Hand-over after the visit to a rental firm that hires out palletizing robot arms to food and drink packers for seasonal peaks. A unit moves to a new site every few months and runs two shifts. Most of its operators have never used one. We plan on 500 a year.

They want a floor-standing palletizing robot arm, complete with a carton gripper. It runs from control cabinets they already own.

- Payload 180 kg at the tool flange, gripper included, out to 3.15 m from the turning axis. The load must stay level, and pallets may stand on any side.
- Cartons of 390 x 285 x 220 mm and 12 kg, many with open or perforated tops. Take two at a time and release them one by one.
- Stacks up to 2.0 m high on pallets with their deck 150 mm above the floor, carton centres 1.5 to 2.5 m from the turning axis.
- Ten trips a minute with full load: a quarter turn and back, 2 m out.
- Complete machine no heavier than 2.5 t, for their delivery trailer. Its foot covers no more than 1.25 m square of floor.
- Drives, joints and the compartment for the connectors to IP67; the halls are hosed down.
- Tool flange to ISO 9409-1-160-6-M10, because hirers bring their own grippers.
- The cabinet supplies 400 V motor power through a size 24 B connector, 24 V for brakes and controls, and there is air at 6 bar.
- If power or air fails, arm and cartons stay up.
- Running into an end stop at full speed may cost only parts that can be changed on site.
- A fitter must be able to change any motor on site and restore the arm's position without measuring equipment.
- Selling price about EUR 60,000 without the cabinet.

## Design

**What the stack and the load ask for**

Cartons gripped by their sides will hang about 655 mm below the flange. The top carton of a 2.0 m stack stands on 1,780 mm, so the flange must reach 2,435 mm. The bottom layer needs it at 805 mm. The payload must be carried at 3.15 m, and it must never tilt.

A serial arm with a drive at each joint would do this, but the elbow drive I need weighs about 93 kg (motor 28, reducer 65). At the end of a 1,280 mm lower arm it adds 93 x 9.81 x 1.28 = 1,170 N m to the shoulder. I put both arm drives at the shoulder instead. The left one turns the lower arm. The right one turns a 500 mm crank, and a parallel rod carries its motion to the tail of the upper arm.

Two more parallelograms keep the flange facing down without a motor. A lower rod holds a triangular link at the elbow at a fixed attitude, and an upper rod passes that attitude to the wrist. The link's arms are 450 mm long, at 40 and 158 degrees. At 40 degrees the upper rod has the same lever, 450 x sin 20° = 154 mm, at both ends of axis 3's travel. Payload and wrist, about 230 kg at 260 mm from the wrist pivot, then put 3.8 kN into the rod. I allow double in a stop. A 42.4 x 4 tube, 1,350 mm long, buckles only at about 100 kN.

The parallelogram must not close up, so axes 2 and 3 stay within 70 degrees of each other. With the lower arm 80 degrees forward and the upper arm 10 down, the reach is 300 + 1,280 sin 80° + 1,350 cos 10° + 260 = 3,150 mm.

On the floor, the flange would rise to 800 + 1,280 + 1,350 sin 20° - 247 = 2,295 mm, 140 short. So the arm stands on a 1,000 mm pedestal: a welded box, 780 mm square, of 10 mm plate on a 1,100 mm floor plate. Eight floor anchors hold it; their pull in a hard stop is to be measured.

**Torque at the shoulder and the waist**

The load alone asks 180 x 9.81 x 1.28 = 2,260 N m of axis 2. With the arms I estimate 7,100. A reducer for that would be far above the 4,410 N m size, so I balance the arm. Two nested springs in a can pull between the elbow and a pin 275 mm above the shoulder. At full lean they give 12 kN on a lever of 273 mm, or 3,300 N m. At smaller leans they give less, and over the whole travel I estimate that up to 4,000 is left for the drive. A 30 N m motor through 171:1 gives 30 x 171 x 0.8 = 4,100 N m. That is close, but it is the continuous rating; the peak is 10,250. Axis 3 needs about 3,200 and gets the same motor and reducer.

Axis 1 uses that motor again, so one spare serves three axes. It drives a hollow reducer through gears of 24 and 144 teeth, 224:1 in all. The gears set the motor 210 mm off the axis and leave the middle free for cables. A quarter turn in 2 s needs 1.57 rad/s². The load is 180 x 2² = 720 kg m², and with arms and rotor I estimate 2,000. That is 3,100 N m against 4,900 rated.

Axis 4 has a smaller motor and an 81:1 reducer, 412 N m. For 180 kg at a 0.4 m radius of gyration that gives 14 rad/s².

Near full reach the parallel rod works on a lever of only 500 x cos 70° = 171 mm, so axis 3's peak puts 60 kN into it. The rod runs 180 mm beside the crank's neck. The neck measures about 290 x 58 mm and bends with about 66 MPa. The sharpest corner will see more, and I want it strain-gauged. A large ball bearing between lower arm and crank lets each steady the other.

**Iron where it is cheap, aluminium where it hangs far out**

At 500 a year, patterns pay. Base, frame, arms, crank, rod and gearbox covers are sand-cast ductile iron. Aluminium arms would be lighter, but the 2.5 t limit leaves room for iron and the price does not leave room for aluminium. Only the wrist housing and the link are A356: a kilogram at the wrist costs 12.6 N m at axis 2 and 13.2 at axis 3. The price also keeps the waist gears as hobbed and case hardened, with backlash to absorb the quench. Their teeth are not ground.

Pins and shafts are 42CrMo4 from pre-hardened bar. Elbow, link and wrist run on taper roller bearings behind lip seals. The parallel rod has sealed spherical roller bearings, which forgive small misalignment between the forks.

**Half a turn each way**

The lug on the turning part would meet a fixed stop pin about 8 degrees before 180. The pin therefore stands in a slot and slides 42 mm to either side, so both ends are reached. In a crash its 40 mm neck bends, and the pin is replaced.

Axes 2 and 3 meet polyurethane blocks 2 degrees past their limits. Two more blocks on the lower arm's back stop the linkage from closing.

The harness must survive the same turn. Twisting a 26 mm bundle inside a short tube would wear it out. It hangs on a guide that turns with the frame, and below that it lies in the base as a loop of two turns, 1,790 mm long. Over the full range the loop has 1.5 to 2.5 turns, so its mean radius runs from 190 to 114 mm. It slides on an acetal disc. From the deck on, each motor has two jacketed cables, and those for the wrist run inside both arms, where a fork truck cannot catch them.

**Holding cartons with open tops**

Suction fails on perforated or open tops, so the gripper clamps the sides: one fixed jaw, and two moving jaws on rails with an air cylinder and a valve each. Each cylinder pulls with 990 N. At a friction of 0.3 on two faces that holds 594 N, against a carton's 118 N. The valves clamp without current, and a non-return valve traps the air. The frame is slotted profile and laser-cut aluminium plate. A rotary feed-through passes air and signals across axis 4.

**Putting it together, and apart again**

The waist reducer, its gear and the cable tube go under the frame, and this turret goes on the base. Lower arm and crank enter between the cheeks as one unit and are bolted to the shoulder reducers. The shoulder covers and their motors follow, then upper arm, parallel rod, wrist, levelling rods and link, and balancer. The harness goes in last, before the lids close.

All four motors are reached from outside and held by four screws each, and the shoulder covers have drain couplings. Every axis has a pair of reamed holes: with a gauge pin through both, 12 mm or 6 mm at the wrist, the axis is at zero.

**Against the brief**

- Payload and reach: 3,150 mm met. 180 kg isn't shown: axis 2's 4,000 N m of 4,100 is an estimate. It must be worked out from weighed castings, with stronger springs if it grows, then tested, with the waist bearing's tilting load confirmed by its supplier.
- Level load, all round: the linkage keeps the flange level and axis 1 turns 180 degrees each way, but the harness loop is still to be tested. Where its turns cross, local bend radii may fall to about 42 mm, and there is little spare twist. The 7.6 mm cable needs about 57 mm (7.5 diameters), so the turns need a guide of their own, not yet in the model.
- Cartons and stack: met by geometry at 1.5 and 2.5 m, top and bottom layer: -17 to 72 degrees on axis 2 (limits -42 and 85), 10 to 98 on axis 3 (-20 and 120). The fixed jaw needs a gap of 13 mm beside the cartons, and the moving jaws a little more to open. Whether pallet patterns leave room, and open cartons bear 990 N, is to be tried.
- Ten trips a minute: swinging takes 4 of the 6 s; lowering, gripping, lifting and releasing in the other 2 s is to be worked out, then tested. At full reach I expect only one swing out and back every 7 s.
- Mass: 2,225 kg by estimate, under the limit; to be confirmed by weighing. Floor plate 1.1 m square, met; the connector bay overhangs it a metre up.
- IP67: to be tested. The base's hollow and the cable tube drain on purpose. The gripper's junction box is only IP65.
- Flange: met, six M10 on a 160 mm circle. Cabinet: 24 B socket and air union are there; pin layout, drive currents and RS-485 link must be agreed with the firm.
- Power or air failure: brakes and valves are there; holding to be tested.
- End stops: missed for axes 2 and 3. Their blocks take a drive's peak torque, but not a full-speed crash. Before release all of them, those on the lower arm's back included, must become bolt-on stops that crush before castings or reducers suffer; energy and stroke are to be worked out. They may cost some travel, but none of the 70 degrees between the two axes, which the full reach needs. The model still has the polyurethane blocks. On axis 1 the pin should absorb about 9 kJ. At full reach 2,000 + 180 x (3.15² - 2²) = 3,070 kg m² brings 7.9 kJ at 130 degrees a second, and the arms, stretched further than at 2 m, and the motor's torque add more. That sum must be finished and the pin resized, then tested. Axis 4 has no hard stop.
- Motor change: missed for the two shoulder motors, provided for at axes 1 and 4; to be tried by a fitter. Each brake sits inside its motor, so the arm must be propped before a shoulder motor comes off. A prop can slip or be forgotten, so before release lower arm and crank each need a locking pin to the frame that carries the weight without the motor, and each shoulder motor a plate that warns to set it first. The pin's size and the angles at which it locks are to be worked out; the model has neither the pins nor the plates yet.
- Price: not costed. Iron castings, unground gears and one motor for three axes serve it.
- Moves, two shifts, new operators: hoist rings and fork mounts have threads; lifting, anchors at each site, reducer and bearing life, and operating instructions are to be worked out.

design.py (build123d, millimetres) builds the pieces and their assembly, and ends with product, the parts list, where each made piece names the folder of its shop programs. Its other words: bodies: what moves as one, the first standing still; joins: how the copies of a body hold; joints: a tree, each at 0 in the pose drawn; loops: pins that close a linkage; couples: gears, screws, belts and cables; springs: their two ends; order: each copy with the way it comes from, and how far; show: about six seconds of the product at work; stands: false if it is held, hung or bolted down; mounted: what a wall, door or bench holds; yearly: how many are made in a year; spec: the ratings, loads, sizes and flows of such a product; drives: what moves each axis; tools: tool points with their payload; harnesses: wires and cables with their ends, holds and runs, cut to length; tolerances: datums, sizes and fits that matter, by piece. Part 1 of 5:

FILE: design.py
"""Four-axis palletizing robot, 180 kg at 3.15 m, on a pedestal, with a two-zone carton clamp."""
import math
from collections import defaultdict, namedtuple
from contextlib import contextmanager

from build123d import *


# ---------------------------------------------------------------- skeleton
FOOT_HEIGHT = 1000
SHOULDER_OUT, SHOULDER_UP = 300, 800
LOWER_ARM, UPPER_ARM, CRANK = 1280, 1350, 500
FLANGE_OUT, FLANGE_DOWN = 260, 247
LEVEL_ARM, LEVEL_REAR, LEVEL_FRONT = 450, 158, 40  # short sides of the two levelling parallelograms
BALANCER_UP = 275  # the balancer's lower pivot, straight above the shoulder
LOWER_ROD_Z, UPPER_ROD_Z, BALANCER_Z = 381, 183, -326  # from the arm's middle plane, to the robot's right
WAIST, LEAN, DIP, TWIST = -33, 17.5, 34, -12

DRAFT = 1.5
STOCK = 3  # left on a casting wherever it is machined
LEAD = 1  # lead-in chamfer of seats and shafts
PRESS, SNUG, SLIP = 0.05, 0.02, 0.04  # on a shaft's diameter for a press fit or a bearing, and off it for a pilot
CUTTER = 20
PITCH = {3: 0.5, 4: 0.7, 5: 0.8, 6: 1, 8: 1.25, 10: 1.5, 12: 1.75, 14: 2, 16: 2, 20: 2.5, 24: 3}
CLEAR = {3: 3.4, 4: 4.5, 5: 5.5, 6: 6.6, 8: 9, 10: 11, 12: 13.5, 14: 15.5, 16: 17.5, 20: 22, 24: 26}
X, Y, Z = Vector(1, 0, 0), Vector(0, 1, 0), Vector(0, 0, 1)
STANDING = (Align.CENTER, Align.CENTER, Align.MIN)
HANGING = (Align.CENTER, Align.CENTER, Align.MAX)

# Machined features. Each starts on the finished face, and "up" points out of the metal.
Spot = namedtuple("Spot", "name at up d hole high", defaults=(0, STOCK))  # a faced ring, from the open hole out to d
Seat = namedtuple("Seat", "name at up d deep hole lead", defaults=(0, LEAD))  # a bore, opened from a cored hole
Spigot = namedtuple("Spigot", "name at up d deep rim")  # a round boss, cleared out to the diameter rim
Flat = namedtuple("Flat", "name start end up wide high")  # a straight cut with round ends
Groove = namedtuple("Groove", "name at up d wide deep")  # for an O-ring, in a face
Back = namedtuple("Back", "name at up d hole")  # a ring faced from behind, through its hole; here "up" points to the spindle
Holes = namedtuple("Holes", "name points up d deep tap thread pitch sink ream", defaults=(0, 0, 0, 0, False))
Step = namedtuple("Step", "d long pitch to", defaults=(0, 0))  # a length of a turned piece; to: a cone's far diameter
Turned = namedtuple("Turned", "start outside inside", defaults=((),))  # steps from z = start upward


def tapped(name, points, up, size, thread, through=False, pitch=0):
    pitch = pitch or PITCH[size]
    thread += 2 * pitch * through
    return Holes(name, points, up, round(size - pitch + 0.01, 1), thread + math.ceil(3 * pitch), size, thread, pitch)


def polar(r, angle, z=0):
    return Vector(r * math.cos(math.radians(angle)), r * math.sin(math.radians(angle)), z)


def circle(r, count, z=0, start=0):
    return [polar(r, start + 360 * k / count, z) for k in range(count)]


def grid(xs, ys, z=0):
    return [Vector(x, y, z) for x in xs for y in ys]


def on(at, up=Z, x=None):
    return Location(Plane(at, x_dir=x, z_dir=up))


# ---------------------------------------------------------------- shapes that many pieces use
def belt(circles, inset=0):
    """The outline drawn anticlockwise round circles (x, y, r); a negative r is an inside corner."""
    rounds = [(Vector(x, y), r - inset) for x, y, r in circles]
    normals = []
    for (a, ra), (b, rb) in zip(rounds, rounds[1:] + rounds[:1]):
        normals.append(math.degrees(math.atan2(b.Y - a.Y, b.X - a.X) - math.acos((ra - rb) / (b - a).length)))
    edges = []
    for k, (centre, r) in enumerate(rounds):
        first, last = normals[k - 1], normals[k]
        sweep = (last - first) % 360 - 360 * (r < 0)
        if r:
            edges.append(Edge.make_three_point_arc(*(centre + polar(r, first + sweep * f) for f in (0, 0.5, 1))))
        onward, r_onward = rounds[(k + 1) % len(rounds)]
        edges.append(Edge.make_line(centre + polar(r, last), onward + polar(r_onward, last)))
    return Face(Wire(edges))


def oblong(x0, x1, y0, y1, r):
    return [(x1 - r, y1 - r, r), (x0 + r, y1 - r, r), (x0 + r, y0 + r, r), (x1 - r, y0 + r, r)]


def slab(circles, z0, z1, edge=0, back=0, inset=0, draft=DRAFT):
    """A belt's outline, or one circle, drawn from z0 to z1 with draft; edge and back round its far and near rims."""
    with BuildPart() as part:
        with BuildSketch(Plane.XY.offset(z0)):
            if len(circles) == 1:
                with Locations(circles[0][:2]):
                    Circle(circles[0][2] - inset)
            else:
                add(belt(circles, inset))
        extrude(amount=abs(z1 - z0), taper=draft)
        if edge:
            fillet(part.faces().sort_by(Axis.Z)[-1].edges(), edge)
        if back:
            fillet(part.faces().sort_by(Axis.Z)[0].edges(), back)
        if z1 < z0:
            mirror(about=Plane.XY.offset(z0), mode=Mode.REPLACE)
    return part.part


def spun(points, rounded=0):
    """The outline (r, z) turned about z."""
    with BuildPart() as part:
        with BuildSketch(Plane.XZ) as outline:
            with BuildLine():
                Polyline(*points, close=True)
            make_face()
            if rounded:
                fillet([v for v in outline.vertices() if v.X > 0], rounded)
        revolve(axis=Axis.Z)
    return part.part


def tube(bore, d, z0, z1):
    return spun([(bore / 2, z0), (d / 2, z0), (d / 2, z1), (bore / 2, z1)])


def contour(steps, z, side):
    """The points (r, z) along steps, outside (side 1) or inside (-1); each edge that leads into a fit is chamfered."""
    sizes = [(side * step.d / 2, side * (step.to or step.d) / 2) for step in steps]
    points = []
    for k, (step, (low, high)) in enumerate(zip(steps, sizes)):
        for r, at, way, others in ((low, z, 1, sizes[:k]), (high, z + step.long, -1, sizes[k + 1:])):
            rise = r - max(map(max, others), default=-math.inf)
            lead = min(step.pitch * 0.75 or LEAD / 2, step.long / 4, rise / 2) * (r != 0 and not step.to)
            points += [(side * (r - lead), at), (side * r, at + way * lead)][::way] if lead > 0.1 else [(side * r, at)]
        z += step.long
    return list(dict.fromkeys(points))


def turned(shape):
    """A piece from its steps, turned about z."""
    bore = contour(shape.inside or [Step(0, sum(step.long for step in shape.outside))], shape.start, -1)
    return spun(contour(shape.outside, shape.start, 1) + bore[::-1])


def far_end(shape):
    return shape.start + sum(step.long for step in shape.outside)


def band(circles, reach=700):
    """A plan outline (x, z, r), drawn along y."""
    with BuildPart() as part:
        with BuildSketch(Plane.XZ):
            add(belt(circles))
        extrude(amount=reach, both=True)
    return part.part


def evened(rows, count):
    """Rows at even steps, on curves that pass through the given ones without overshoot."""
    rates = [[(v - u) / (b[0] - a[0]) for u, v in zip(a, b)] for a, b in zip(rows, rows[1:])]
    slopes = [rates[0], *([2 * p * q / (p + q) if p * q > 0 else 0 for p, q in zip(a, b)] for a, b in zip(rates, rates[1:])), rates[-1]]
    for i in range(count):
        s = rows[0][0] + (rows[-1][0] - rows[0][0]) * i / (count - 1)
        k = sum(row[0] < s for row in rows[1:-1])
        h = rows[k + 1][0] - rows[k][0]
        t = (s - rows[k][0]) / h
        yield [(1 + 2 * t) * (1 - t) ** 2 * a + t * (1 - t) ** 2 * h * p + t * t * (3 - 2 * t) * b + t * t * (t - 1) * h * q
               for a, b, p, q in zip(rows[k], rows[k + 1], slopes[k], slopes[k + 1])]


def beam(rows, bevel, r, count, wall=0):
    """An arm lofted along x through rows (x, low, high, half width): bevelled corners, and draft from a ridge at z = 0."""
    sections = []
    for x, low, high, half in evened(rows, count):
        low, high, half = low + wall, high - wall, half - wall
        lean = (half - bevel) * math.tan(math.radians(2 * DRAFT))
        side = [(high - lean - r, half - bevel, r), (high - lean - bevel, half - r, r), (low + lean + bevel, half - r, r), (low + lean + r, half - bevel, r)]
        outline = [(high, 0, 0), *side, (low, 0, 0), *((y, -z, r) for y, z, r in reversed(side))]
        sections.append(Plane.YZ.offset(x) * belt(outline).outer_wire())
    return Solid.make_loft(sections)


def blend(casting, shape, r, where=bool):
    """Adds a shape to the casting that is being built, with a fillet where the two meet."""
    add(shape)
    if seams := casting.edges(Select.NEW).filter_by(where):
        fillet(seams, r)


def removed(cut):
    """The metal that one feature takes away."""
    if isinstance(cut, Holes):
        r, mouth = cut.d / 2, (cut.tap or cut.d) / 2
        top = [(cut.sink / 2, 1), (cut.sink / 2, 0), (mouth, mouth - cut.sink / 2)] if cut.sink else [(mouth, 1)]
        thread = [(mouth, -cut.thread), (r, -cut.thread)] if cut.tap else []
        hole = spun([(0, 1), *top, *thread, (r, -cut.deep), (0, -cut.deep - 0.6 * r)])
        return [on(point, cut.up) * hole for point in cut.points]
    if isinstance(cut, Flat):
        run = Vector(cut.end) - Vector(cut.start)
        return [on(cut.start, cut.up, run) * slab([(0, 0, cut.wide / 2), (run.length, 0, cut.wide / 2)], 0, cut.high + 1, draft=0)]
    r = cut.d / 2
    if isinstance(cut, Spot):
        shape = tube(0, cut.d, 0, cut.high + 1)
    elif isinstance(cut, Back):
        shape = tube(0, cut.d, -STOCK - 1, 0)
    elif isinstance(cut, Groove):
        shape = tube(cut.d - cut.wide, cut.d + cut.wide, -cut.deep, 1)
    elif isinstance(cut, Spigot):
        shape = spun([(r - LEAD, 0), (r, -LEAD), (r, -cut.deep), (cut.rim / 2, -cut.deep), (cut.rim / 2, 0)])
    else:
        shape = spun([(0, 0), *([(r + cut.lead, 0)] if cut.lead else []), (r, -cut.lead), (r, -cut.deep), (0, -cut.deep)])
    return [on(cut.at, cut.up) * shape]


def machine(cuts):
    """Takes the features out of the part that is being built; those that lie apart go together."""
    rounds = []
    for shapes in map(removed, cuts):
        rooms = [shape.bounding_box(optimal=False).add(1) for shape in shapes]
        turn = max((k + 1 for k, taken in enumerate(rounds) if any(a.overlaps(b) for a in rooms for _, b in taken)), default=0)
        rounds += [[]] * (turn == len(rounds))
        rounds[turn] += zip(shapes, rooms)
    for taken in rounds:
        add([shape for shape, _ in taken], mode=Mode.SUBTRACT, clean=False)


# ---------------------------------------------------------------- sizes that several pieces share
REAR_PIVOT, FRONT_PIVOT = polar(LEVEL_ARM, LEVEL_REAR), polar(LEVEL_ARM, LEVEL_FRONT)
EYE_WIDE, EYE_D, EYE_GAP = 44, 96, 6  # rod eyes, and their distance from the boss that carries their pin
EYE_OFF = EYE_WIDE / 2 + EYE_GAP
PIN_SHANK, PIN_DEEP, PIN_SCREW = 40, 42, 52  # a screw from behind draws each pivot pin's collar against its boss
GAUGE = 12  # with an axis at zero a gauge pin passes through two reamed holes, and the resolver is set there
BRACKET_PITCH = 36  # the two screws of a cable bracket
PLUG, PLUG_PITCH = 20, 1.5  # oil plugs

Motor = namedtuple("Motor", "square corner long flange pilot bolt_r bolt shaft shoulder reach key stator")
BIG_MOTOR = Motor(180, 104, 250, 20, 130, 100, 10, 24, 29, 56, 8, 155)
WRIST_MOTOR = Motor(116, 68, 215, 12, 95, 65, 8, 19, 14, 38, 6, 100)

# Axis 1
NECK_TOP, NECK_UNDER, TURRET, MOTOR_1_SEAT = 222, 180, 385, 450
WAIST_PILOT, TURRET_PILOT, TUBE_D, TUBE_BORE, TUBE_SEAT, TUBE_COLLAR = 200, 504, 110, 100, 114, 122
WAIST_BOLT_R, WAIST_BOLTS, TURRET_BOLT_R, TURRET_BOLTS = 140, 18, 274, 24
MODULE, PINION_TEETH, GEAR_TEETH, GEAR_LEVEL = 2.5, 24, 144, 395
MOTOR_1_ANGLE, GEAR_BEARING = 125, (130, 146, 8)
MOTOR_1 = polar(MODULE * (PINION_TEETH + GEAR_TEETH) / 2, MOTOR_1_ANGLE, MOTOR_1_SEAT)
STOP_R, STOP_FLOOR, STOP_FOOT, STOP_PLAY = 262, 140, 84, 42  # the stop pin slides aside, so that axis 1 reaches 180 both ways

# Axes 2 and 3
CHEEK_IN, CHEEK_OUT, CASE_SEAT, OUTPUT_FACE, MOTOR_SEAT = 228, 335, 270, 200, 375
CASE_PILOT, CASE_ROOM, CASE_BOLT_R, CASE_BOLTS = 320, 376, 174, 24
OUTPUT_PILOT, OUTPUT_RECESS, HUB_INSIDE, DRUM_R, HUB_R = 280, 4, 168, 175, 226
OUTPUT_SMALL, OUTPUT_LARGE = (100, 21), (62, 3)  # radius and count of the M12 and M16 screws
COVER_D, COVER_BOLT_R, COVER_BOLTS = 438, 207, 16
HUB_O_RING = (250, 3)
STEADY, STEADY_FACE, STEADY_FLOAT = (260, 320, 28), 143, 2  # sealed ball bearing between lower arm and crank; its inner ring is a light push fit, clear of the crank's shoulder, and finds its own place
RANGES = {1: (-180, 180), 2: (-42, 85), 3: (-20, 120), 4: (-300, 300)}
APART, OVERRUN = 70, 2  # the controller keeps axes 2 and 3 within APART of each other; the buffers are met OVERRUN past each limit
BUFFER, BUFFER_SCREWS, BUFFER_PLATE = (80, 50, 40), grid((-22, 22), (0,)), 6  # 4.5 MPa under the loaded arm's weight, 12 under a drive's peak
BUFFER_R, BUFFER_Z, LUG_TOP, GAUGE_R = 228, 197, 222, 236
LOWER_LUG, CRANK_LUG = (49, 94), (84, 232)  # the angles of the front and rear buffers' faces
LOWER_GAUGE, CRANK_GAUGE = polar(GAUGE_R, 62), polar(GAUGE_R, 105)

# Parallel rod, elbow and wrist pivots, from the middle plane
FORK_IN, FORK_OUT, FORK_BORE, ROD_EYE_R = 37.2, 70, 60, 72
ELBOW_HUB, EAR_IN, EAR_OUT, EAR_SHOULDER = 125, 130, 191, 145
CAGE_ROOM = 5  # behind the cup of each taper roller bearing
LINK_IN, LINK_OUT, LINK_SHOULDERS = 200, 355, (235, 305)
TIP_HALF, TIP_SHOULDER, LUG_IN, LUG_OUT = 84, 52, 88, 134


def bracket_holes(at, across):
    return [Vector(at) + across * (side * BRACKET_PITCH / 2) for side in (-1, 1)]


def pin_core(at, up):
    return on(at, up) * slab([(0, 0, PIN_SHANK / 2 - STOCK)], STOCK + 1, 6 - PIN_DEEP, 6, draft=4)


def pin_pocket(at, up, deep):
    """The way to a pivot pin's screw"""
    return on(at, up) * slab([(0, 0, 18)], -deep, -PIN_SCREW, 3)


def pin_seat(at, up, boss):
    return [Spot("pivot boss", at, up, boss), Seat("pivot pin seat", at, up, PIN_SHANK, PIN_DEEP + 2),
            Holes("pivot pin screw", [Vector(at) - up * PIN_SCREW], -up, CLEAR[8], PIN_SCREW - PIN_DEEP, sink=17.9)]


def gauge_hole(at, up, deep, d=GAUGE):
    return Holes("zero gauge", [Vector(at)], up, d, deep, ream=True)


# ---------------------------------------------------------------- base: z up from the foot, x forward
SOLE, BASE_FLOOR, BASE_WALL, BOLT_FACE, BAY_TOP = 15, 33, 20, 93, 210
BAY_FRONT, BAY_REAR, BAY_HALF, FIN_TOP, FIN_FOOT = -350, -625, 335, -728, -650
BASE_PLAN = [(-390, 0, 800), (245, 235, 130), (-305, 305, 60), (-305, -305, 60), (245, -235, 130)]
BASE_DOME = [(0, 0), (520, 0), (520, 96), (405, 102), (330, 138), (230, 152), (0, 152)]
BASE_NECK = [(0, 120), (232, 120), (226, 176), (192, 190), (186, NECK_TOP + STOCK), (0, NECK_TOP + STOCK)]
FOOT_R, FOOT_SPREAD, FOOT_HOLE, SLEEVE_D, SLEEVE_SEAT = 400, 7.5, 30, 35, 16  # M24 in pairs on a circle of 800
CORNERS = (45, 135, 225, 315)
FOOT_PAIRS = [[polar(FOOT_R, corner + side * FOOT_SPREAD) for side in (-1, 1)] for corner in CORNERS]
FOOT_HOLES = [point for pair in FOOT_PAIRS for point in pair]
SLEEVES = [FOOT_HOLES[0], FOOT_HOLES[4]]
LID_X, LID_SIZE, LID_RIM = -488, (250, 560), 26
LID_SCREWS = grid((-113, 113), (-268, -90, 90, 268))
PANEL_Z, PANEL_SIZE, PANEL_WINDOW = 118, (560, 170), (500, 120)
PANEL_SCREWS = grid((-268, 0, 268), (-74, 74))
HATCH_D, HATCH_SCREWS = 380, circle(205, 6)
BOARD_SIZE, BOARD_SCREWS = (110, 130), grid((-48, 48), (-58, 58))
BRAKE_BOARD_SIZE, BRAKE_BOARD_SCREWS = (70, 90), grid((-28, 28), (-38, 38))
BOARD_AT, BRAKE_BOARD_AT, BATTERY_AT = Vector(-465, -175, BASE_FLOOR), Vector(-460, 195, BASE_FLOOR), Vector(-560, -175, BASE_FLOOR)
BATTERY_SCREWS = grid((0,), (-45, 45))
BAY_BRACKET = Vector(-420, 0, BASE_FLOOR)
LOOP_CLIP = Vector(0, -205, BASE_FLOOR + 4)  # on a boss; it holds the fixed end of the harness's loop
TUNNEL_TOP, KEEPER_THICK, KEEPER_SCREWS = 185, 25, grid((-38, 38), (-87, 87))
WAIST_GAUGE, DOME_BOSSES = Vector(335, 0, 140), grid((-35,), (-280, 280), 151) + grid((293,), (-91, 91), 148)
LIFTING_EAR = Vector(-394, 0, 201)
HOIST_RING, HOIST_FACE, HOIST_SEAT = LIFTING_EAR - Z * 11, BAY_HALF - 7, 52  # for swivel hoist rings M20 with 32 of thread, 2.5 t in any direction
BULKHEAD_AT, BULKHEAD_SIZE, BULKHEAD_WAY = Vector(-378, -26, 85), (120, 88), 64  # a wall shuts the bay off from the cable tunnel
BULKHEAD_FACE, BULKHEAD_SCREWS, TUNNEL_REAR = Plane(BULKHEAD_AT, x_dir=-Y, z_dir=-X), grid((-48, 48), (-20, 20)), -345
EARTH_AT = Vector(-545, 105, BASE_FLOOR)
BASE_CUTS = [
    *(Flat("foot pad", a, b, -Z, 110, STOCK) for a, b in FOOT_PAIRS),
    *(Seat("guide sleeve seat", at, -Z, SLEEVE_D, SLEEVE_SEAT, FOOT_HOLE) for at in SLEEVES),
    Spot("face under the gearbox screws", (0, 0, NECK_UNDER), -Z, 316, TUBE_BORE),
    Spot("neck", (0, 0, NECK_TOP), Z, 380, TUBE_BORE),
    Seat("gearbox pilot", (0, 0, NECK_TOP), Z, WAIST_PILOT, 6, TUBE_BORE),
    Seat("cable tube's collar", (0, 0, NECK_TOP - 6), Z, TUBE_COLLAR + 1, 5.2, TUBE_BORE),
    Flat("calibration face", WAIST_GAUGE - X * 30, WAIST_GAUGE, Z, 64, 2 * STOCK),
    gauge_hole(WAIST_GAUGE, Z, 16),
    tapped("accessory bosses", DOME_BOSSES, Z, 10, 12),
    *(cut for side in (1, -1) for cut in (
        Spot("hoist ring seat", HOIST_RING + Y * side * HOIST_FACE, Y * side, HOIST_SEAT, 0, STOCK + 1),
        tapped("hoist ring", [HOIST_RING + Y * side * HOIST_FACE], Y * side, 20, 36),
        tapped("accessory holes", grid((-455, -385), (side * (BAY_HALF - 1.5),), 80), Y * side, 8, 11))),
    *(Flat("washer face", a + Z * BOLT_FACE, b + Z * BOLT_FACE, Z, 52, 30) for a, b in FOOT_PAIRS),
    Holes("gearbox screws", circle(WAIST_BOLT_R, WAIST_BOLTS, NECK_TOP), Z, CLEAR[16], 44),
    tapped("bottom plate", [p + Z * SOLE for p in HATCH_SCREWS], -Z, 6, 18, True),
    tapped("loop clip", [Vector(LOOP_CLIP.X, LOOP_CLIP.Y, SOLE)], -Z, 6, LOOP_CLIP.Z - SOLE, True),
    tapped("stop pin keeper", [p + (-STOP_R, 0, TUNNEL_TOP) for p in KEEPER_SCREWS], Z, 16, 28),
    tapped("lid", [p + (LID_X, 0, BAY_TOP) for p in LID_SCREWS], Z, 6, 14),
    tapped("connector plate", [Vector(BAY_REAR, p.X, PANEL_Z + p.Y) for p in PANEL_SCREWS], -X, 6, 15),
    tapped("bulkhead plate", [BULKHEAD_FACE.from_local_coords(p) for p in BULKHEAD_SCREWS], -X, 6, 14),
    tapped("boards and battery", [at + p for at, points in ((BOARD_AT, BOARD_SCREWS), (BRAKE_BOARD_AT, BRAKE_BOARD_SCREWS), (BATTERY_AT, BATTERY_SCREWS)) for p in points], Z, 4, 10),
    tapped("bracket and earth", [EARTH_AT, *bracket_holes(BAY_BRACKET, Y)], Z, 6, 11),
]


def base_skin():
    with BuildPart() as skin:
        add(slab(BASE_PLAN, SOLE, 170))
        add(Rot(0, 0, 180) * spun(BASE_DOME, 30), mode=Mode.INTERSECT)
        fillet([e for e in skin.edges() if e.bounding_box().min.Z > 90 and any(e in f.edges() for f in skin.faces() if f.bounding_box().min.Z < 20)], 10)
        blend(skin, spun(BASE_NECK, 3), 16)
        blend(skin, slab(oblong(FIN_TOP - 30, BAY_FRONT, -BAY_HALF, BAY_HALF, 20), SOLE, BAY_TOP, 8), 10)  # connector bay
        add(slab(oblong(FIN_TOP - 80, BAY_REAR, 26 - BAY_HALF, BAY_HALF - 26, 15), 0, 300, draft=0), mode=Mode.SUBTRACT)
        for side in (-1, 1):  # the side walls stand above the lid, and run on as guards for the plugs
            rim = side * (BAY_HALF - 16)
            add(slab([(FIN_TOP - 20, rim, 13), (BAY_FRONT - 16, rim, 13)], SOLE, BAY_TOP + 12, 5, draft=1))
            add(on(LIFTING_EAR + Y * rim, Y) * tube(0, 60, -15, 15) & slab(oblong(-430, -330, rim - 10.5, rim + 10.5, 2), BAY_TOP - 6, 240))
        with BuildSketch(Plane.XZ):
            Polygon((FIN_FOOT, SOLE - 1), (FIN_TOP, BAY_TOP + 13), (-900, BAY_TOP + 13), (-900, SOLE - 1), align=None)
        extrude(amount=400, both=True, mode=Mode.SUBTRACT)
        blend(skin, slab(oblong(BAY_FRONT - 30, -180, -110, 110, 25), 60, TUNNEL_TOP, 12), 3)  # cable tunnel, with the stop pin's pocket
        blend(skin, slab(oblong(215, 360, -50, 50, 10), 60, WAIST_GAUGE.Z + STOCK, 5), 6)  # pad for the zero gauge
        add([slab([(p.X, p.Y, 14)], p.Z - 20, p.Z, 2, draft=8) for p in DOME_BOSSES])
        for a, b in FOOT_PAIRS:
            add(slab([(a.X, a.Y, 42), (b.X, b.Y, 42)], SOLE, -STOCK))
    return skin.part


def base_cores():
    with BuildPart() as core:
        add(slab(BASE_PLAN, BASE_FLOOR, 170, back=8, inset=BASE_WALL))
        add(Pos(0, 0, -BASE_WALL - 4) * Rot(0, 0, 180) * spun(BASE_DOME, 30), mode=Mode.INTERSECT)
        for at in FOOT_HOLES:
            out = at * 1.12
            add(slab([(at.X, at.Y, 36), (out.X, out.Y, 20)], 0, 170, draft=0), mode=Mode.SUBTRACT)
        for a, b in FOOT_PAIRS:
            add(slab([(a.X, a.Y, 46), (b.X, b.Y, 46)], 170, BOLT_FACE - BASE_WALL), mode=Mode.SUBTRACT)
        add(slab([(LOOP_CLIP.X, LOOP_CLIP.Y, 12)], BASE_FLOOR - 1, LOOP_CLIP.Z, 2, draft=15), mode=Mode.SUBTRACT)
        add(slab(oblong(BAY_REAR + 22, BAY_FRONT - 18, 24 - BAY_HALF, BAY_HALF - 24, 20), BASE_FLOOR, BAY_TOP - 22, 8, 8))
        for side in (1, -1):  # bosses behind the hoist rings
            add(Pos(HOIST_RING + Y * side * (HOIST_FACE - 30)) * slab(oblong(-24, 44, -30, 30, 10), 10, -24, 6), mode=Mode.SUBTRACT)
        add(BULKHEAD_FACE * slab(oblong(-BULKHEAD_SIZE[0] / 2, BULKHEAD_SIZE[0] / 2, -BULKHEAD_AT.Z, BULKHEAD_SIZE[1] / 2, 8), -20, 0, inset=-4), mode=Mode.SUBTRACT)
        add(BULKHEAD_FACE * tube(0, BULKHEAD_WAY, -60, 10))
        add(slab(oblong(TUNNEL_REAR, -150, -90, 90, 20), BASE_FLOOR, 122, 12))
        add(spun([(0, -50), (HATCH_D / 2 - 2, -50), (HATCH_D / 2, SOLE), (HATCH_D / 2 - 3, 132), (166, 150), (164, NECK_UNDER - STOCK), (TUBE_BORE / 2 + 14, NECK_UNDER - STOCK),
                  (TUBE_BORE / 2, NECK_UNDER + 20), (TUBE_BORE / 2, 290), (0, 290)]))
        add(slab(oblong(LID_X - LID_SIZE[0] / 2, LID_X + LID_SIZE[0] / 2, -LID_SIZE[1] / 2, LID_SIZE[1] / 2, 40), 180, 270, inset=LID_RIM, draft=0))
        add(on((BAY_REAR, 0, PANEL_Z), -X, -Y) * slab(oblong(*(side * size / 2 for size in PANEL_WINDOW for side in (-1, 1)), 15), -40, 1, draft=0))
    pocket = slab([(x - STOP_R, y, STOP_FOOT / 2 + 1.5) for x, y in ((0, -STOP_PLAY), (0, STOP_PLAY), (-44, 0))], STOP_FLOOR, 240, draft=0)  # a bent pin comes out at the rear
    return [core.part, pocket, *(Pos(at) * tube(0, FOOT_HOLE, -30, 150) for at in FOOT_HOLES)]


def make_base():
    with BuildPart() as base:
        add(base_skin())
        add(base_cores(), mode=Mode.SUBTRACT)
        machine(BASE_CUTS)
    return base.part


# ---------------------------------------------------------------- frame: from the shoulder, x forward, y up, z to the robot's right
UPRIGHT = Plane((-SHOULDER_OUT, -SHOULDER_UP, 0), x_dir=X, z_dir=Y)  # axis 1 and the foot, seen from the shoulder
upright = UPRIGHT.from_local_coords
CHEEK_R, CHEEK_WALL, DECK_UNDER, DECK_TOP, GEAR_ROOM = 276, 20, 392, 444, 426
RIGHT_CHEEK = [(0, 0, CHEEK_R), (REAR_PIVOT.X, REAR_PIVOT.Y, 70), (-418, -190, -150), (-223, -366, 45), (95, -363, 48)]
LEFT_CHEEK = [(0, 0, CHEEK_R), (-223, -366, 45), (95, -363, 48)]
DECK = [(395, 225, 30), (125, 360, 30), (-110, 360, 30), (-190, 245, 45), (0, 0, 305), (-110, -360, 30), (125, -360, 30), (395, -225, 30)]
BALANCER_LUG = [(0, BALANCER_UP, 50), (-65, 215, 40), (65, 215, 40)]
BALANCER_RELIEF = [(-92, 236, 20), (0, 0, -223.5), (232, 102, 20), (320, 96, 20), (320, 400, 20), (-190, 400, 20)]  # the piston rod swings over the left cheek
MOTOR_1_SCREWS = [MOTOR_1 + p for p in circle(BIG_MOTOR.bolt_r, 4, 0, 45)]
CABLE_WINDOW = [(-42, -282, 36), (2, -282, 36)]
REAR_BOSS, BALANCER_BOSS = LOWER_ROD_Z - EYE_OFF, BALANCER_Z + EYE_OFF
FRAME_BRACKETS = [(Vector(125, -25, DECK_TOP), Y), (Vector(235, 150, DECK_TOP), X), (Vector(235, -150, DECK_TOP), X)]
FILL_PLUG = polar(190, 215, MOTOR_1_SEAT)
GUIDE_SEAT = Vector(0, -97, 466)  # of the harness guide
GUIDE_SCREWS = [GUIDE_SEAT + X * x for x in (-10, 10)]
FRAME_CUTS = [
    Spot("turret face", upright((0, 0, TURRET)), -Y, 590, 490),
    Seat("turret pilot", upright((0, 0, TURRET)), -Y, TURRET_PILOT, 9, 490),
    Seat("centre gear bearing seat", upright((0, 0, GEAR_ROOM)), -Y, GEAR_BEARING[1] - SNUG, 6, 116),
    Seat("relief over its inner ring", upright((0, 0, GEAR_ROOM + 6)), -Y, GEAR_BEARING[1] - 5, 1, 116, 0),
    Flat("motor 1 face", upright(MOTOR_1 - X * 20), upright(MOTOR_1 + X * 20), Y, 250, STOCK),
    Seat("motor 1 pilot", upright(MOTOR_1), Y, BIG_MOTOR.pilot, 6, 70),
    Spot("seal boss", upright((0, 0, MOTOR_1_SEAT)), Y, 170, 114),
    Seat("tube seal seat", upright((0, 0, MOTOR_1_SEAT)), Y, 130, 14, 114),
    Spot("oil plug face", upright(FILL_PLUG), Y, 50),
    Flat("harness guide seat", upright(GUIDE_SEAT - X * 22), upright(GUIDE_SEAT + X * 22), Y, 28, STOCK),
    *(cut for side in (1, -1) for cut in (
        Spot("cover face", Z * side * CHEEK_OUT, Z * side, 452, CASE_ROOM - 2 * STOCK),
        Seat("cover pilot", Z * side * CHEEK_OUT, Z * side, CASE_ROOM, CHEEK_OUT - CASE_SEAT - STOCK, CASE_ROOM - 2 * STOCK),
        Spot("gearbox face", Z * side * CASE_SEAT, Z * side, CASE_ROOM - 2, CASE_PILOT - 2 * STOCK),
        Seat("gearbox pilot", Z * side * CASE_SEAT, Z * side, CASE_PILOT, CASE_SEAT - CHEEK_IN + 1, CASE_PILOT - 2 * STOCK),
        tapped("gearbox screws", circle(CASE_BOLT_R, CASE_BOLTS, side * CASE_SEAT), Z * side, 12, 26),
        tapped("cover screws", circle(COVER_BOLT_R, COVER_BOLTS, side * CHEEK_OUT, 180 / COVER_BOLTS), Z * side, 8, 27),
        tapped("fork lift mounts", [upright((x, side * -390, 418)) for x in (-96, 96)], Z * side, 20, 35))),
    *pin_seat(REAR_PIVOT + Z * REAR_BOSS, Z, 80),
    *pin_seat((0, BALANCER_UP, BALANCER_BOSS), -Z, 80),
    gauge_hole(upright((WAIST_GAUGE.X, 0, DECK_TOP)), Y, DECK_TOP - DECK_UNDER + 2),
    gauge_hole(LOWER_GAUGE + Z * (BALANCER_BOSS + 13), -Z, -BALANCER_BOSS - 11 - CHEEK_IN),
    gauge_hole(CRANK_GAUGE + Z * (CHEEK_OUT - 3), Z, CHEEK_OUT - 1 - CHEEK_IN),
    tapped("accessory hole", [polar(CHEEK_R - 1, 40, 272)], polar(1, 40), 10, 12),
    tapped("turret screws", [upright(p) for p in circle(TURRET_BOLT_R, TURRET_BOLTS, TURRET, 7.5)], -Y, 12, 24),
    tapped("motor 1 screws", [upright(p) for p in MOTOR_1_SCREWS], Y, 10, 17.5),
    tapped("oil plug", [upright(FILL_PLUG)], Y, PLUG, 26, True, PLUG_PITCH),
    tapped("cable brackets", [upright(p) for at, across in FRAME_BRACKETS for p in bracket_holes(at, across)], Y, 6, 10),
    tapped("harness guide", [upright(p) for p in GUIDE_SCREWS], Y, 6, 14),
]


def stops(flanks, axis, side):
    """The two wedges on a cheek that an arm's buffers meet."""
    top, rim = BUFFER_Z - BUFFER[1] / 2 - 2, BUFFER_R + BUFFER[0] / 2 - 1
    for flank, limit, way in zip(flanks, RANGES[axis][::-1], (-1, 1)):
        corners = [(way * back, side * z, 3) for back, z in ((3, CHEEK_IN + 5), (3, top + 3), (24, top + 3), (80, CHEEK_IN + 5))]
        wedge = Plane.YZ * slab(corners[::way * side], BUFFER_R - BUFFER[0] / 2 - 1, CHEEK_R, back=2, draft=0)
        yield Rot(0, 0, flank - limit + way * OVERRUN) * wedge & tube(0, 2 * rim, -CHEEK_OUT, CHEEK_OUT)


def frame_skin():
    with BuildPart() as skin:
        add(slab(RIGHT_CHEEK, CHEEK_IN, CHEEK_OUT - 3, 34, 8))
        add(slab(LEFT_CHEEK, -CHEEK_IN, 3 - CHEEK_OUT, 34, 8))
        blend(skin, UPRIGHT * slab(DECK, DECK_UNDER, DECK_TOP, 8, 4, draft=0), 14, lambda edge: edge.center().Y > DECK_TOP - SHOULDER_UP - 2)
        add(UPRIGHT * tube(0, 584, TURRET - STOCK, DECK_UNDER + 10))
        blend(skin, UPRIGHT * slab(oblong(MOTOR_1.X - 94, MOTOR_1.X + 94, MOTOR_1.Y - 94, MOTOR_1.Y + 94, 24), 430, MOTOR_1_SEAT + STOCK), 4)
        for x, y, r in ((0, 0, 82), (FILL_PLUG.X, FILL_PLUG.Y, 22)):
            blend(skin, UPRIGHT * slab([(x, y, r)], 430, MOTOR_1_SEAT + STOCK), 4)
        add(UPRIGHT * slab(oblong(-22, 22, GUIDE_SEAT.Y - 11, GUIDE_SEAT.Y + 10, 6), DECK_TOP - 2, GUIDE_SEAT.Z + STOCK))
        blend(skin, slab([(REAR_PIVOT.X, REAR_PIVOT.Y, 37)], CHEEK_OUT - 45, REAR_BOSS + STOCK), 12)
        blend(skin, slab(BALANCER_LUG, -CHEEK_IN - 14, BALANCER_BOSS + 11, 10, 6), 12)
        add(slab(BALANCER_RELIEF, -CHEEK_OUT - 10, BALANCER_BOSS + 13, 3), mode=Mode.SUBTRACT)
        blend(skin, slab([(0, BALANCER_UP, 35)], BALANCER_BOSS + 20, BALANCER_BOSS - STOCK), 3)
        for side in (1, -1):
            add(slab([(0, 0, 224)], side * (CHEEK_OUT - 20), side * (CHEEK_OUT + STOCK)))
            for x, y, r in ((-172, -178, 15), (165, -172, 15), (-232, -195, 18)):  # locating bosses
                add(slab([(x, y, r)], side * (CHEEK_OUT - 30), side * (CHEEK_OUT - 1), 2))
        add([*stops(LOWER_LUG, 2, -1), *stops(CRANK_LUG, 3, 1)])
        add(UPRIGHT * slab(oblong(398, 416, -CHEEK_IN - 20, CHEEK_IN + 20, 7), DECK_TOP - 5, DECK_TOP + 16, 5))  # lip along the deck's front
        add(on((0, CHEEK_R, 272), Y) * spun([(0, -6), (16, -6), (15, 5), (7, 5), (6, 16), (0, 16)], 1.5))  # button for a levelling staff
        add([pin_pocket(REAR_PIVOT + Z * REAR_BOSS, Z, REAR_BOSS - CHEEK_IN + 1), pin_pocket((0, BALANCER_UP, BALANCER_BOSS), -Z, 1 - BALANCER_BOSS - CHEEK_IN)], mode=Mode.SUBTRACT)
    return skin.part


def frame_cores():
    cores = []
    for side, outline in ((1, RIGHT_CHEEK), (-1, LEFT_CHEEK)):
        with BuildPart() as core:
            add(slab(outline, side * (CHEEK_IN + CHEEK_WALL), side * (CHEEK_OUT - 3 - CHEEK_WALL), 16, 6, inset=CHEEK_WALL + 2))
            add(tube(0, 450, -400, 400), mode=Mode.SUBTRACT)
            add(slab(oblong(150, 400, -20, 100, 10) if side > 0 else oblong(-110, 400, -20, 400, 10), -400, 400, draft=0), mode=Mode.SUBTRACT)
            add(slab([(REAR_PIVOT.X, REAR_PIVOT.Y, 60)], CHEEK_OUT, REAR_BOSS - 56), mode=Mode.SUBTRACT)
            add(slab(CABLE_WINDOW, side * (CHEEK_IN - 25), side * (CHEEK_OUT + 50), draft=0))
        gearbox = spun([(r, side * z) for r, z in ((0, OUTPUT_FACE), (CASE_PILOT / 2 - STOCK, OUTPUT_FACE), (CASE_PILOT / 2 - STOCK, CASE_SEAT + STOCK),
                                                   (CASE_ROOM / 2 - STOCK, CASE_SEAT + STOCK), (CASE_ROOM / 2 - STOCK, 395), (0, 395))])
        pocket = on(polar(CHEEK_R - 26, 8, side * 286), polar(1, 8), Z) * slab(oblong(-28, 28, -32, 32, 12), 0, 40, back=5, draft=0)  # recess for the sync plate
        cores += [core.part, gearbox, pocket]
    with BuildPart() as gear_room:
        add(spun([(0, 350), (247, 350), (247, GEAR_ROOM - 2), (245, GEAR_ROOM), (58, GEAR_ROOM), (58, 480), (0, 480)]))
        add(slab([(MOTOR_1.X, MOTOR_1.Y, 35)], 400, 480, draft=0))
        add([slab([(p.X, p.Y, 13)], GEAR_ROOM + 1, GEAR_ROOM - 6, 2) for p in MOTOR_1_SCREWS], mode=Mode.SUBTRACT)  # keep the motor's screws out of the oil
    return [*cores, UPRIGHT * gear_room.part]


def make_frame():
    with BuildPart() as frame:
        add(frame_skin())
        add(frame_cores(), mode=Mode.SUBTRACT)
        machine(FRAME_CUTS)
    return frame.part


# ---------------------------------------------------------------- gearbox cover: z outward from the cheek
COVER_THICK, COVER_BOSS, COVER_GRIP, COVER_PLUG_R = 18, MOTOR_SEAT - CHEEK_OUT, 11, 160
COVER_SCREWS = circle(COVER_BOLT_R, COVER_BOLTS, COVER_GRIP, 180 / COVER_BOLTS)
COVER_PLUGS = [polar(COVER_PLUG_R, angle, COVER_THICK - 2) for angle in (90, 152, 270)]
COVER_RING = (383, 3)
COVER_CUTS = [
    Spot("spigot end", (0, 0, -6), -Z, 390, 340),
    Spigot("spigot", (0, 0, -6), -Z, CASE_ROOM - SNUG, 6, COVER_D + 2),
    Groove("O-ring groove", (0, 0, 0), -Z, sum(COVER_RING), 4, 2.4),
    Spot("motor face", (0, 0, COVER_BOSS), Z, 262, 120),
    Seat("motor pilot", (0, 0, COVER_BOSS), Z, BIG_MOTOR.pilot, 36, 120),
    *(Flat("screw seat", p, p + polar(6, 360 * (k + 0.5) / COVER_BOLTS), Z, 24, 7) for k, p in enumerate(COVER_SCREWS)),
    *(Spot("plug face", p, Z, 34, 0, 2) for p in COVER_PLUGS),
    Holes("cover screws", COVER_SCREWS, Z, CLEAR[8], 13),
    tapped("motor screws", circle(BIG_MOTOR.bolt_r, 4, COVER_BOSS, 45), Z, 10, 23),
    tapped("oil plugs", COVER_PLUGS, Z, PLUG, 16, True, PLUG_PITCH),
]


def cover_skin():
    r = COVER_D / 2
    with BuildPart() as skin:
        add(spun([(62, 5), (170, 2), (173, -6 - STOCK), (CASE_ROOM / 2 + STOCK, -6 - STOCK), (CASE_ROOM / 2 + 4, -STOCK), (r - 0.3, -STOCK), (r, 5), (r - 0.3, COVER_THICK - 3), (r - 3, COVER_THICK),
                  (136, COVER_THICK), (129, COVER_THICK + 5), (127, COVER_BOSS + STOCK), (62.5, COVER_BOSS + STOCK)]))
        add(Rot(0, 0, 30) * slab(oblong(158, 188, -17, 17, 4), COVER_THICK - 2, COVER_THICK + 4, 1.5, draft=5))  # pad for the foundry's date mark
    return skin.part


def cover_cores():
    return [tube(0, BIG_MOTOR.pilot - 4, -40, 80)]


def make_gearbox_cover():
    with BuildPart() as cover:
        add(cover_skin())
        add(cover_cores(), mode=Mode.SUBTRACT)
        machine(COVER_CUTS)
    return cover.part


# ---------------------------------------------------------------- lower arm and crank: from the shoulder, at zero
LOWER_ROWS = [(0, -40, 220, 138), (200, -38, 219, 138), (340, -37, 213, 138), (620, -35, 194, 138), (780, -37, 176, 138),
              (900, -41, 157, 142), (1000, -46, 136, 164), (1100, -54, 112, 184), (1200, -66, 91, 186), (LOWER_ARM, -76, 78, 186)]
LOWER_WALL, FORK_FLOOR, EAR_R, HUB_GAP = 14, 1070, 82, (-92, 106)
CORE_START, CORE_HALF = 40, 140  # the core keeps its width where the arm flares, so the wall thickens into the ears without a step
LOWER_CORE_ROWS = [(max(x, CORE_START), low, high, min(half, CORE_HALF)) for x, low, high, half in LOWER_ROWS[:-1]]
LOWER_BRACKETS = [Vector(120, 290, -120), Vector(72, 800, -120)]
EYE_AT_STOP = polar(CRANK, APART + OVERRUN)  # two buffers on the arm's back meet the parallel rod's eyes before the linkage closes up
BACK_BUFFERS = [Plane((ROD_EYE_R + BUFFER[2] - EYE_AT_STOP.X, y, 0), x_dir=Y, z_dir=-X) for y in (EYE_AT_STOP.Y, LOWER_ARM - EYE_AT_STOP.Y)]


def buffer_seats(flanks, side):
    return [Plane(polar(BUFFER_R, angle, side * BUFFER_Z), x_dir=polar(1, angle), z_dir=polar(way, angle + 90)).offset(-BUFFER[2]) for angle, way in zip(flanks, (-1, 1))]


def buffer_holes(seat):
    return tapped("buffer", [seat.from_local_coords(p) for p in BUFFER_SCREWS], seat.z_dir, 6, 12)


def lug_corners(flanks):
    """Of the block that lies between two buffers, with stock on their seats."""
    corners = [polar(r, angle) + polar(way * (BUFFER[2] + 8 - STOCK), angle + 90) for angle, way, r in ((flanks[0], 1, 172), (flanks[0], 1, 264), (flanks[1], -1, 264), (flanks[1], -1, 172))]
    return [(p.X, p.Y, 8) for p in corners]


def hub_cuts(side, flanks, gauge):
    """Where an arm is bolted to its gearbox, and shuts the oil in."""
    out, rim = Z * side, OUTPUT_FACE + OUTPUT_RECESS
    return [
        Spot("hub face", out * rim, out, 304, 150),
        Seat("gearbox pilot", out * rim, out, OUTPUT_PILOT, OUTPUT_RECESS),
        Groove("O-ring groove", out * OUTPUT_FACE, out, sum(HUB_O_RING), 4, 2.4),
        *(Flat("buffer face", *(seat.from_local_coords((x, 0, CUTTER / 2)) - out * (BUFFER[1] / 2 + 1) for x in (-BUFFER[0] / 2, BUFFER[0] / 2 + 8)), out, CUTTER, BUFFER[1] + 1)
          for seat in buffer_seats(flanks, side)),
        Spot("face under the screws", out * HUB_INSIDE, -out, 226),
        Holes("M12 gearbox screws", circle(*OUTPUT_SMALL, side * OUTPUT_FACE), out, CLEAR[12], 33),
        Holes("M16 gearbox screws", circle(*OUTPUT_LARGE, side * OUTPUT_FACE), out, CLEAR[16], 33),
        *map(buffer_holes, buffer_seats(flanks, side)),
        gauge_hole(gauge + out * LUG_TOP, out, 20),
    ]


def hub_drum(side):
    top = OUTPUT_FACE + OUTPUT_RECESS
    return spun([(r, side * z) for r, z in ((0, 152), (DRUM_R + 1, 152), (DRUM_R, top - 6), (DRUM_R - 4, top - 2), (150, top - 2), (149, top + STOCK), (78, top + STOCK), (76, top - 1), (0, top - 1))])


LOWER_CUTS = [
    *hub_cuts(-1, LOWER_LUG, LOWER_GAUGE),
    *map(buffer_holes, BACK_BUFFERS),
    Spot("bearing face", Z * STEADY_FACE, Z, 364, 304),
    Seat("crank bearing seat", Z * STEADY_FACE, Z, STEADY[1] - PRESS, STEADY[2], 304),
    *(cut for side in (1, -1) for cut in (
        Spot("ear", (0, LOWER_ARM, side * EAR_OUT), Z * side, 150, 84),
        Seat("elbow bearing seat", (0, LOWER_ARM, side * EAR_OUT), Z * side, 110 - SNUG, EAR_OUT - EAR_SHOULDER, 84),
        Seat("inner seal seat", (0, LOWER_ARM, side * EAR_SHOULDER), Z * side, 100, EAR_SHOULDER - EAR_IN + 1, 84))),
    *(Flat("screw face", *bracket_holes(at - Z * 14, X), -Z, 24, 9) for at in LOWER_BRACKETS),
    Holes("bracket screws", [p for at in LOWER_BRACKETS for p in bracket_holes(at - Z * 14, X)], -Z, CLEAR[6], 16),
]


def parting_bead(rows, count):
    """The raised strip along an arm's front on which the flash is ground off."""
    section = [(-4, -9), (1.6, -4), (2, 0), (1.6, 4), (-4, 9)]
    return Solid.make_loft([Wire.make_polygon([(x, high + up, z) for up, z in section]) for x, _, high, _ in evened(rows, count)])


def lower_arm_skin():
    along = Plane((0, 0, 0), x_dir=Y, z_dir=-Z)
    with BuildPart() as skin:
        add(along * beam(LOWER_ROWS, 54, 26, 21))
        blend(skin, slab([(0, 0, HUB_R)], HUB_GAP[1], STEADY_FACE - 1, 8, 5), 6)
        add(slab([(0, 0, 180)], HUB_GAP[1] + 16, STEADY_FACE + STOCK))
        add(slab([(0, 0, HUB_R)], HUB_GAP[0], -154, 22, 8))
        blend(skin, hub_drum(-1), 10)
        add(slab(lug_corners(LOWER_LUG), -130, -LUG_TOP, 3, draft=1))
        add(Rot(0, 0, sum(LOWER_LUG) / 2) * slab([(200, 0, 12), (275, 0, 28)], -LUG_TOP - 1, -156, 6, draft=3), mode=Mode.SUBTRACT)  # evens out the lug's wall
        add([seat * slab(oblong(-48, 48, -33, 33, 9), -14, 0, 2, draft=15) for seat in BACK_BUFFERS])
        for side in (1, -1):
            blend(skin, slab([(0, LOWER_ARM, EAR_R)], side * (EAR_IN - 2), side * (EAR_OUT - 2), 8), 6)
            add(slab([(0, LOWER_ARM, 70)], side * (EAR_OUT - 16), side * (EAR_OUT + STOCK)))
        add(along * parting_bead(LOWER_ROWS, 21))
    return skin.part


def lower_arm_cores():
    with BuildPart() as core:
        add(Plane((0, 0, 0), x_dir=Y, z_dir=-Z) * beam(LOWER_CORE_ROWS, 44, 14, 18, LOWER_WALL))
        add([tube(0, 380, HUB_GAP[1], 170), tube(0, 444, -170, HUB_GAP[0])], mode=Mode.SUBTRACT)
        for at in LOWER_BRACKETS:
            add(slab(oblong(at.X - 40, at.X + 36, at.Y - 18, at.Y + 18, 8), -150, at.Z), mode=Mode.SUBTRACT)
        add(Plane.YZ * slab(oblong(-300, 80, *HUB_GAP, 40), -280, 280, draft=0))  # open between the hubs, for the harness
        add(spun([(0, -186), (36, -186), (44, STOCK - HUB_INSIDE), (118, STOCK - HUB_INSIDE), (126, -176), (146, -176), (154, -162), (157, -136), (196, -132), (204, -123), (205, HUB_GAP[0] + 2), (152, -80), (152, 195), (0, 195)]))
        add(Plane.YZ * slab(oblong(FORK_FLOOR, 1500, -EAR_IN, EAR_IN, 60), -160, 200, draft=0))
        add(Pos(0, LOWER_ARM) * tube(0, 84, -245, 245))
    return [core.part]


def make_lower_arm():
    with BuildPart() as arm:
        add(lower_arm_skin())
        add(lower_arm_cores(), mode=Mode.SUBTRACT)
        machine(LOWER_CUTS)
    return arm.part


CRANK_SIDE = [(-CRANK, 0, ROD_EYE_R - 2), (-385, -66, 55), lug_corners(CRANK_LUG)[2], (-134, -130, -12), (-70, -135, 20), (-95, 110, 20), (-160, 118, 30), (-370, 212, -150)]
CRANK_PLAN = [(-20, 212, 10), (-220, 172, 50), (-400, 97, -30), (-600, 57, 10), (-600, -57, 10), (-375, -47, 20), (-310, 5, -40), (-218, 121, -28), (-20, 159, 10)]
CRANK_RELIEF = oblong(-46, 400, -300, 148, 62)  # the lower arm's section, where the crank comes nearest to it
CRANK_DISC, CRANK_NECK, FORK_CAST, FORK_FACE = (147, 164), 207, 38.5, 94
CRANK_GAP = [(-CRANK, 0, ROD_EYE_R + 10), (-250, 45, 20), (-250, 150, 20), (-700, 150, 20), (-700, -62, 20)]


def fork_cuts():
    return [cut for side in (1, -1) for cut in (
        Spot("fork face", (-CRANK, 0, side * FORK_OUT), Z * side, 108, FORK_BORE - 2 * STOCK),
        Seat("pin seat", (-CRANK, 0, side * FORK_OUT), Z * side, FORK_BORE, FORK_OUT - FORK_IN + STOCK + 1, FORK_BORE - 2 * STOCK),
        Back("thrust face", (-CRANK, 0, side * FORK_IN), Z * side, FORK_FACE + 4, FORK_BORE))]


def fork_core(outline, reach):
    with BuildPart() as gap:
        add(slab(outline, -FORK_CAST, FORK_CAST, draft=0))
        add([slab([(-CRANK, 0, FORK_FACE / 2)], side * FORK_CAST, side * (FORK_IN - STOCK), draft=0) for side in (1, -1)], mode=Mode.SUBTRACT)
        add(Pos(-CRANK, 0) * tube(0, FORK_BORE - 2 * STOCK, -reach, reach))
    return gap.part

CRANK_CUTS = [
    *hub_cuts(1, CRANK_LUG, CRANK_GAUGE),
    Spot("spigot end", Z * (STEADY_FACE - STEADY[2]), -Z, 282, 232),
    Spigot("bearing spigot", Z * (STEADY_FACE - STEADY[2]), -Z, STEADY[0] + SNUG, STEADY[2] + STEADY_FLOAT, 290),
    *fork_cuts(),
]


def crank_skin():
    with BuildPart() as skin:
        add(slab(CRANK_SIDE, -80, CHEEK_IN, draft=0))
        add(band(CRANK_PLAN), mode=Mode.INTERSECT)
        fillet(skin.edges(Select.NEW), 4)
        add(Rot(0, 0, APART + 2 * OVERRUN) * band(CRANK_RELIEF), mode=Mode.SUBTRACT)
        add(Rot(0, 0, 28) * slab(oblong(-400, 0, 0, 400, 20), CHEEK_IN, CRANK_NECK, 14), mode=Mode.SUBTRACT)  # leaves the rear buffer's lug standing
        add(spun([(0, OUTPUT_FACE), (DRUM_R - 12, OUTPUT_FACE), (DRUM_R + 20, CHEEK_IN + 4), (0, CHEEK_IN + 4)]), mode=Mode.SUBTRACT)  # clears the gearbox's case
        add(slab([(0, 0, HUB_R - 2)], *CRANK_DISC, 8, 4))
        add(hub_drum(1))
        add(slab([(0, 0, 138.5)], STEADY_FACE + 14, STEADY_FACE - STEADY[2] - STOCK))
        add(slab(lug_corners((CRANK_LUG[0], CRANK_LUG[0] + 42)), CRANK_DISC[0] + 4, LUG_TOP, 3, draft=1))
        for side in (1, -1):
            add(slab([(-CRANK, 0, 50)], side * 50, side * (FORK_OUT + STOCK)))
    return skin.part


def crank_cores():
    bowl = spun([(0, 70), (118, 70), (117, HUB_INSIDE - STOCK), (0, HUB_INSIDE - STOCK)])
    return [bowl, fork_core(CRANK_GAP, 90)]


def make_crank():
    with BuildPart() as crank:
        add(crank_skin())
        add(crank_cores(), mode=Mode.SUBTRACT)
        machine(CRANK_CUTS)
    return crank.part


# ---------------------------------------------------------------- parallel rod: from its lower eye, along y
ROD_HALF, ROD_WIDE, ROD_BEARING = 30, 100, (50, 90, 28)
PARALLEL_CUTS = [cut for y in (0, LOWER_ARM) for cut in (
    *(Spot("eye", (0, y, side * ROD_HALF), Z * side, 150, 78) for side in (1, -1)),
    Seat("bearing seat", (0, y, ROD_HALF), Z, ROD_BEARING[1] - SNUG, ROD_HALF + ROD_BEARING[2] / 2, 78),
    Seat("washer seat", (0, y, -ROD_HALF), -Z, ROD_BEARING[1] - SNUG, 6, 78))]


def parallel_rod_skin():
    with BuildPart() as skin:
        for side in (1, -1):
            add(slab([(0, 0, ROD_WIDE / 2), (0, LOWER_ARM, ROD_WIDE / 2)], 0, side * (ROD_HALF - 2), 9, draft=3))
            add(slab([(0, 140, 30), (0, LOWER_ARM - 140, 30)], side * ROD_HALF, side * 14, 8, draft=15), mode=Mode.SUBTRACT)
            for y in (0, LOWER_ARM):
                add(slab([(0, y, ROD_EYE_R)], 0, side * (ROD_HALF + STOCK), 7, draft=3))
    return skin.part


def parallel_rod_cores():
    return [Pos(0, y) * tube(0, 80, -70, 70) for y in (0, LOWER_ARM)]


def make_parallel_rod():
    with BuildPart() as rod:
        add(parallel_rod_skin())
        add(parallel_rod_cores(), mode=Mode.SUBTRACT)
        machine(PARALLEL_CUTS)
    return rod.part


# ---------------------------------------------------------------- upper arm: from the elbow, the wrist pivot along x
UPPER_ROWS = [(-CRANK, -48, 66, 65), (-390, 8, 108, 72), (-270, 17, 212, 94), (-180, 17, 296, 107), (-90, 18, 324, 113), (100, 28, 306, 113),
              (250, 64, 279, 109), (380, 80, 256, 105), (600, 50, 214, 101), (1196, -34, 102, 90), (1280, -48, 80, 81), (UPPER_ARM, -56, 58, 80)]
UPPER_WALL, ELBOW_R, ELBOW_GAP, TIP_R = 12, 84, 59, 60
UPPER_WINDOWS = [[(-30, 232, 34), (164, 205, 34)], [(425, 176, 35), (629, 145, 35)]]
UPPER_BRACKETS = [Vector(345, 178, 90), Vector(1130, 44, 75)]
ELBOW_SEAT, ELBOW_CONE, ELBOW_COLLAR = 17, 15, 85  # each shaft is drawn into a cone of 90 degrees, which takes the rod's force without slip
UPPER_CUTS = [
    *fork_cuts(),
    *(cut for side in (1, -1) for cut in (
        Spot("elbow hub", Z * side * ELBOW_HUB, Z * side, 124),
        Seat("elbow shaft seat", Z * side * ELBOW_HUB, Z * side, ELBOW_COLLAR - 2 * ELBOW_CONE, ELBOW_SEAT, lead=ELBOW_CONE),
        tapped("elbow shaft thread", [Z * side * (ELBOW_HUB - ELBOW_SEAT)], Z * side, 36, ELBOW_HUB - ELBOW_SEAT - ELBOW_GAP, True, 2),
        Spot("wrist hub", (UPPER_ARM, 0, side * TIP_HALF), Z * side, 108, 68),
        Seat("wrist bearing seat", (UPPER_ARM, 0, side * TIP_HALF), Z * side, 80 - SNUG, TIP_HALF - TIP_SHOULDER, 68),
        Seat("room for the cage", (UPPER_ARM, 0, side * TIP_SHOULDER), Z * side, 73, CAGE_ROOM, 68, 0))),
    *(Flat("screw face", *bracket_holes(at + Z * 12, Y), Z, 24, 7) for at in UPPER_BRACKETS),
    Holes("bracket screws", [p for at in UPPER_BRACKETS for p in bracket_holes(at + Z * 12, Y)], Z, CLEAR[6], 14),
]


def upper_arm_skin():
    with BuildPart() as skin:
        add(beam(UPPER_ROWS, 28, 14, 34))
        blend(skin, slab([(0, 0, ELBOW_R), (215, 92, 26), (-170, 62, 26)], 0, ELBOW_HUB - 2, 14), 12)
        add(slab([(0, 0, 58)], ELBOW_HUB - 20, ELBOW_HUB + STOCK))
        add(slab([(-CRANK, 0, ROD_EYE_R)], 0, FORK_OUT - 2, 10))
        add(slab([(-CRANK, 0, 50)], 50, FORK_OUT + STOCK))
        blend(skin, slab([(UPPER_ARM, 0, TIP_R + 1)], 0, TIP_HALF - 2, 6), 12)
        add(slab([(UPPER_ARM, 0, 51)], TIP_HALF - 18, TIP_HALF + STOCK))
        split(bisect_by=Plane.XY)
        mirror(about=Plane.XY)
    return skin.part


def upper_arm_cores():
    with BuildPart() as core:
        add(beam([(-330, 14, 152, 83), *UPPER_ROWS[2:11]], 20, 8, 30, UPPER_WALL))
        add([tube(0, 130, ELBOW_GAP, 140), tube(0, 130, -140, -ELBOW_GAP)], mode=Mode.SUBTRACT)
        for at in UPPER_BRACKETS:
            add(slab(oblong(at.X - 18, at.X + 18, at.Y - 38, at.Y + 38, 8), 130, at.Z), mode=Mode.SUBTRACT)
        add(slab(oblong(-125, 135, -130, 90, 20), -ELBOW_GAP, ELBOW_GAP, draft=0))  # the harness comes in between the hubs
        for window in UPPER_WINDOWS:
            add(slab(window, -160, 160, draft=0))
        add(Plane.XZ * slab(oblong(1165, 1282, -52, 52, 25), -40, 100, draft=0))  # and leaves below and above the tip
        add(Plane.XZ * slab(oblong(1205, 1282, -36, 36, 25), -150, -30, draft=0))
    gap = fork_core([(-CRANK, 0, ROD_EYE_R + 10), (-640, 110, 20), (-640, -120, 20), (-300, -120, 20), (-300, -30, 20)], 110)
    return [core.part, gap, Pos(UPPER_ARM, 0) * tube(0, 68, -130, 130)]


def make_upper_arm():
    with BuildPart() as arm:
        add(upper_arm_skin())
        add(upper_arm_cores(), mode=Mode.SUBTRACT)
        machine(UPPER_CUTS)
    return arm.part


# ---------------------------------------------------------------- triangular link: from the elbow
FRONT_BOSS = UPPER_ROD_Z + EYE_OFF
LINK_SIDE = [(0, 0, 62), (FRONT_PIVOT.X, FRONT_PIVOT.Y, 42), (REAR_PIVOT.X, REAR_PIVOT.Y, 44)]
LINK_TILT, LINK_WALL = 9, 13  # the creases stand square to the top edge
LINK_PLAN = [(460, 247, 5), (372, 302, -50), (105, 291, 60), (-125, 291, 60), (-370, 372, -50), (-460, 317, 5), (-460, 290, 5), (-130, 328, 60), (90, 218, -50), (345, 264, 50), (460, 219, 5)]
LINK_POCKETS = [[(-352, 178, 12), (-345, 118, 12), (-146, 32, 12), (-174, 208, 12)], [(-108, 16, 12), (0, 0, -84), (98, 46, 12), (66, 246, 12), (-136, 214, 12)],
                [(134, 78, 12), (288, 214, 12), (276, 278, 12), (104, 252, 12)]]
LINK_CUTS = [
    Spot("hub", Z * LINK_OUT, Z, 136, 82),
    Seat("cap seat", Z * LINK_OUT, Z, 100, 10, 82),
    Seat("outer bearing seat", Z * (LINK_OUT - 10), Z, 95 - SNUG, LINK_OUT - 10 - LINK_SHOULDERS[1], 82),
    Spot("hub", Z * LINK_IN, -Z, 140, 82),
    Seat("seal seat", Z * LINK_IN, -Z, 100, 11, 82),
    Seat("inner bearing seat", Z * (LINK_IN + 11), -Z, 95 - SNUG, LINK_SHOULDERS[0] - LINK_IN - 11, 82),
    *(Seat("room for the cage", Z * z, Z * side, 87, CAGE_ROOM, 82, 0) for z, side in zip(LINK_SHOULDERS, (-1, 1))),
    *pin_seat(REAR_PIVOT + Z * REAR_BOSS, Z, 80),
    *pin_seat(FRONT_PIVOT + Z * FRONT_BOSS, -Z, 106),
]
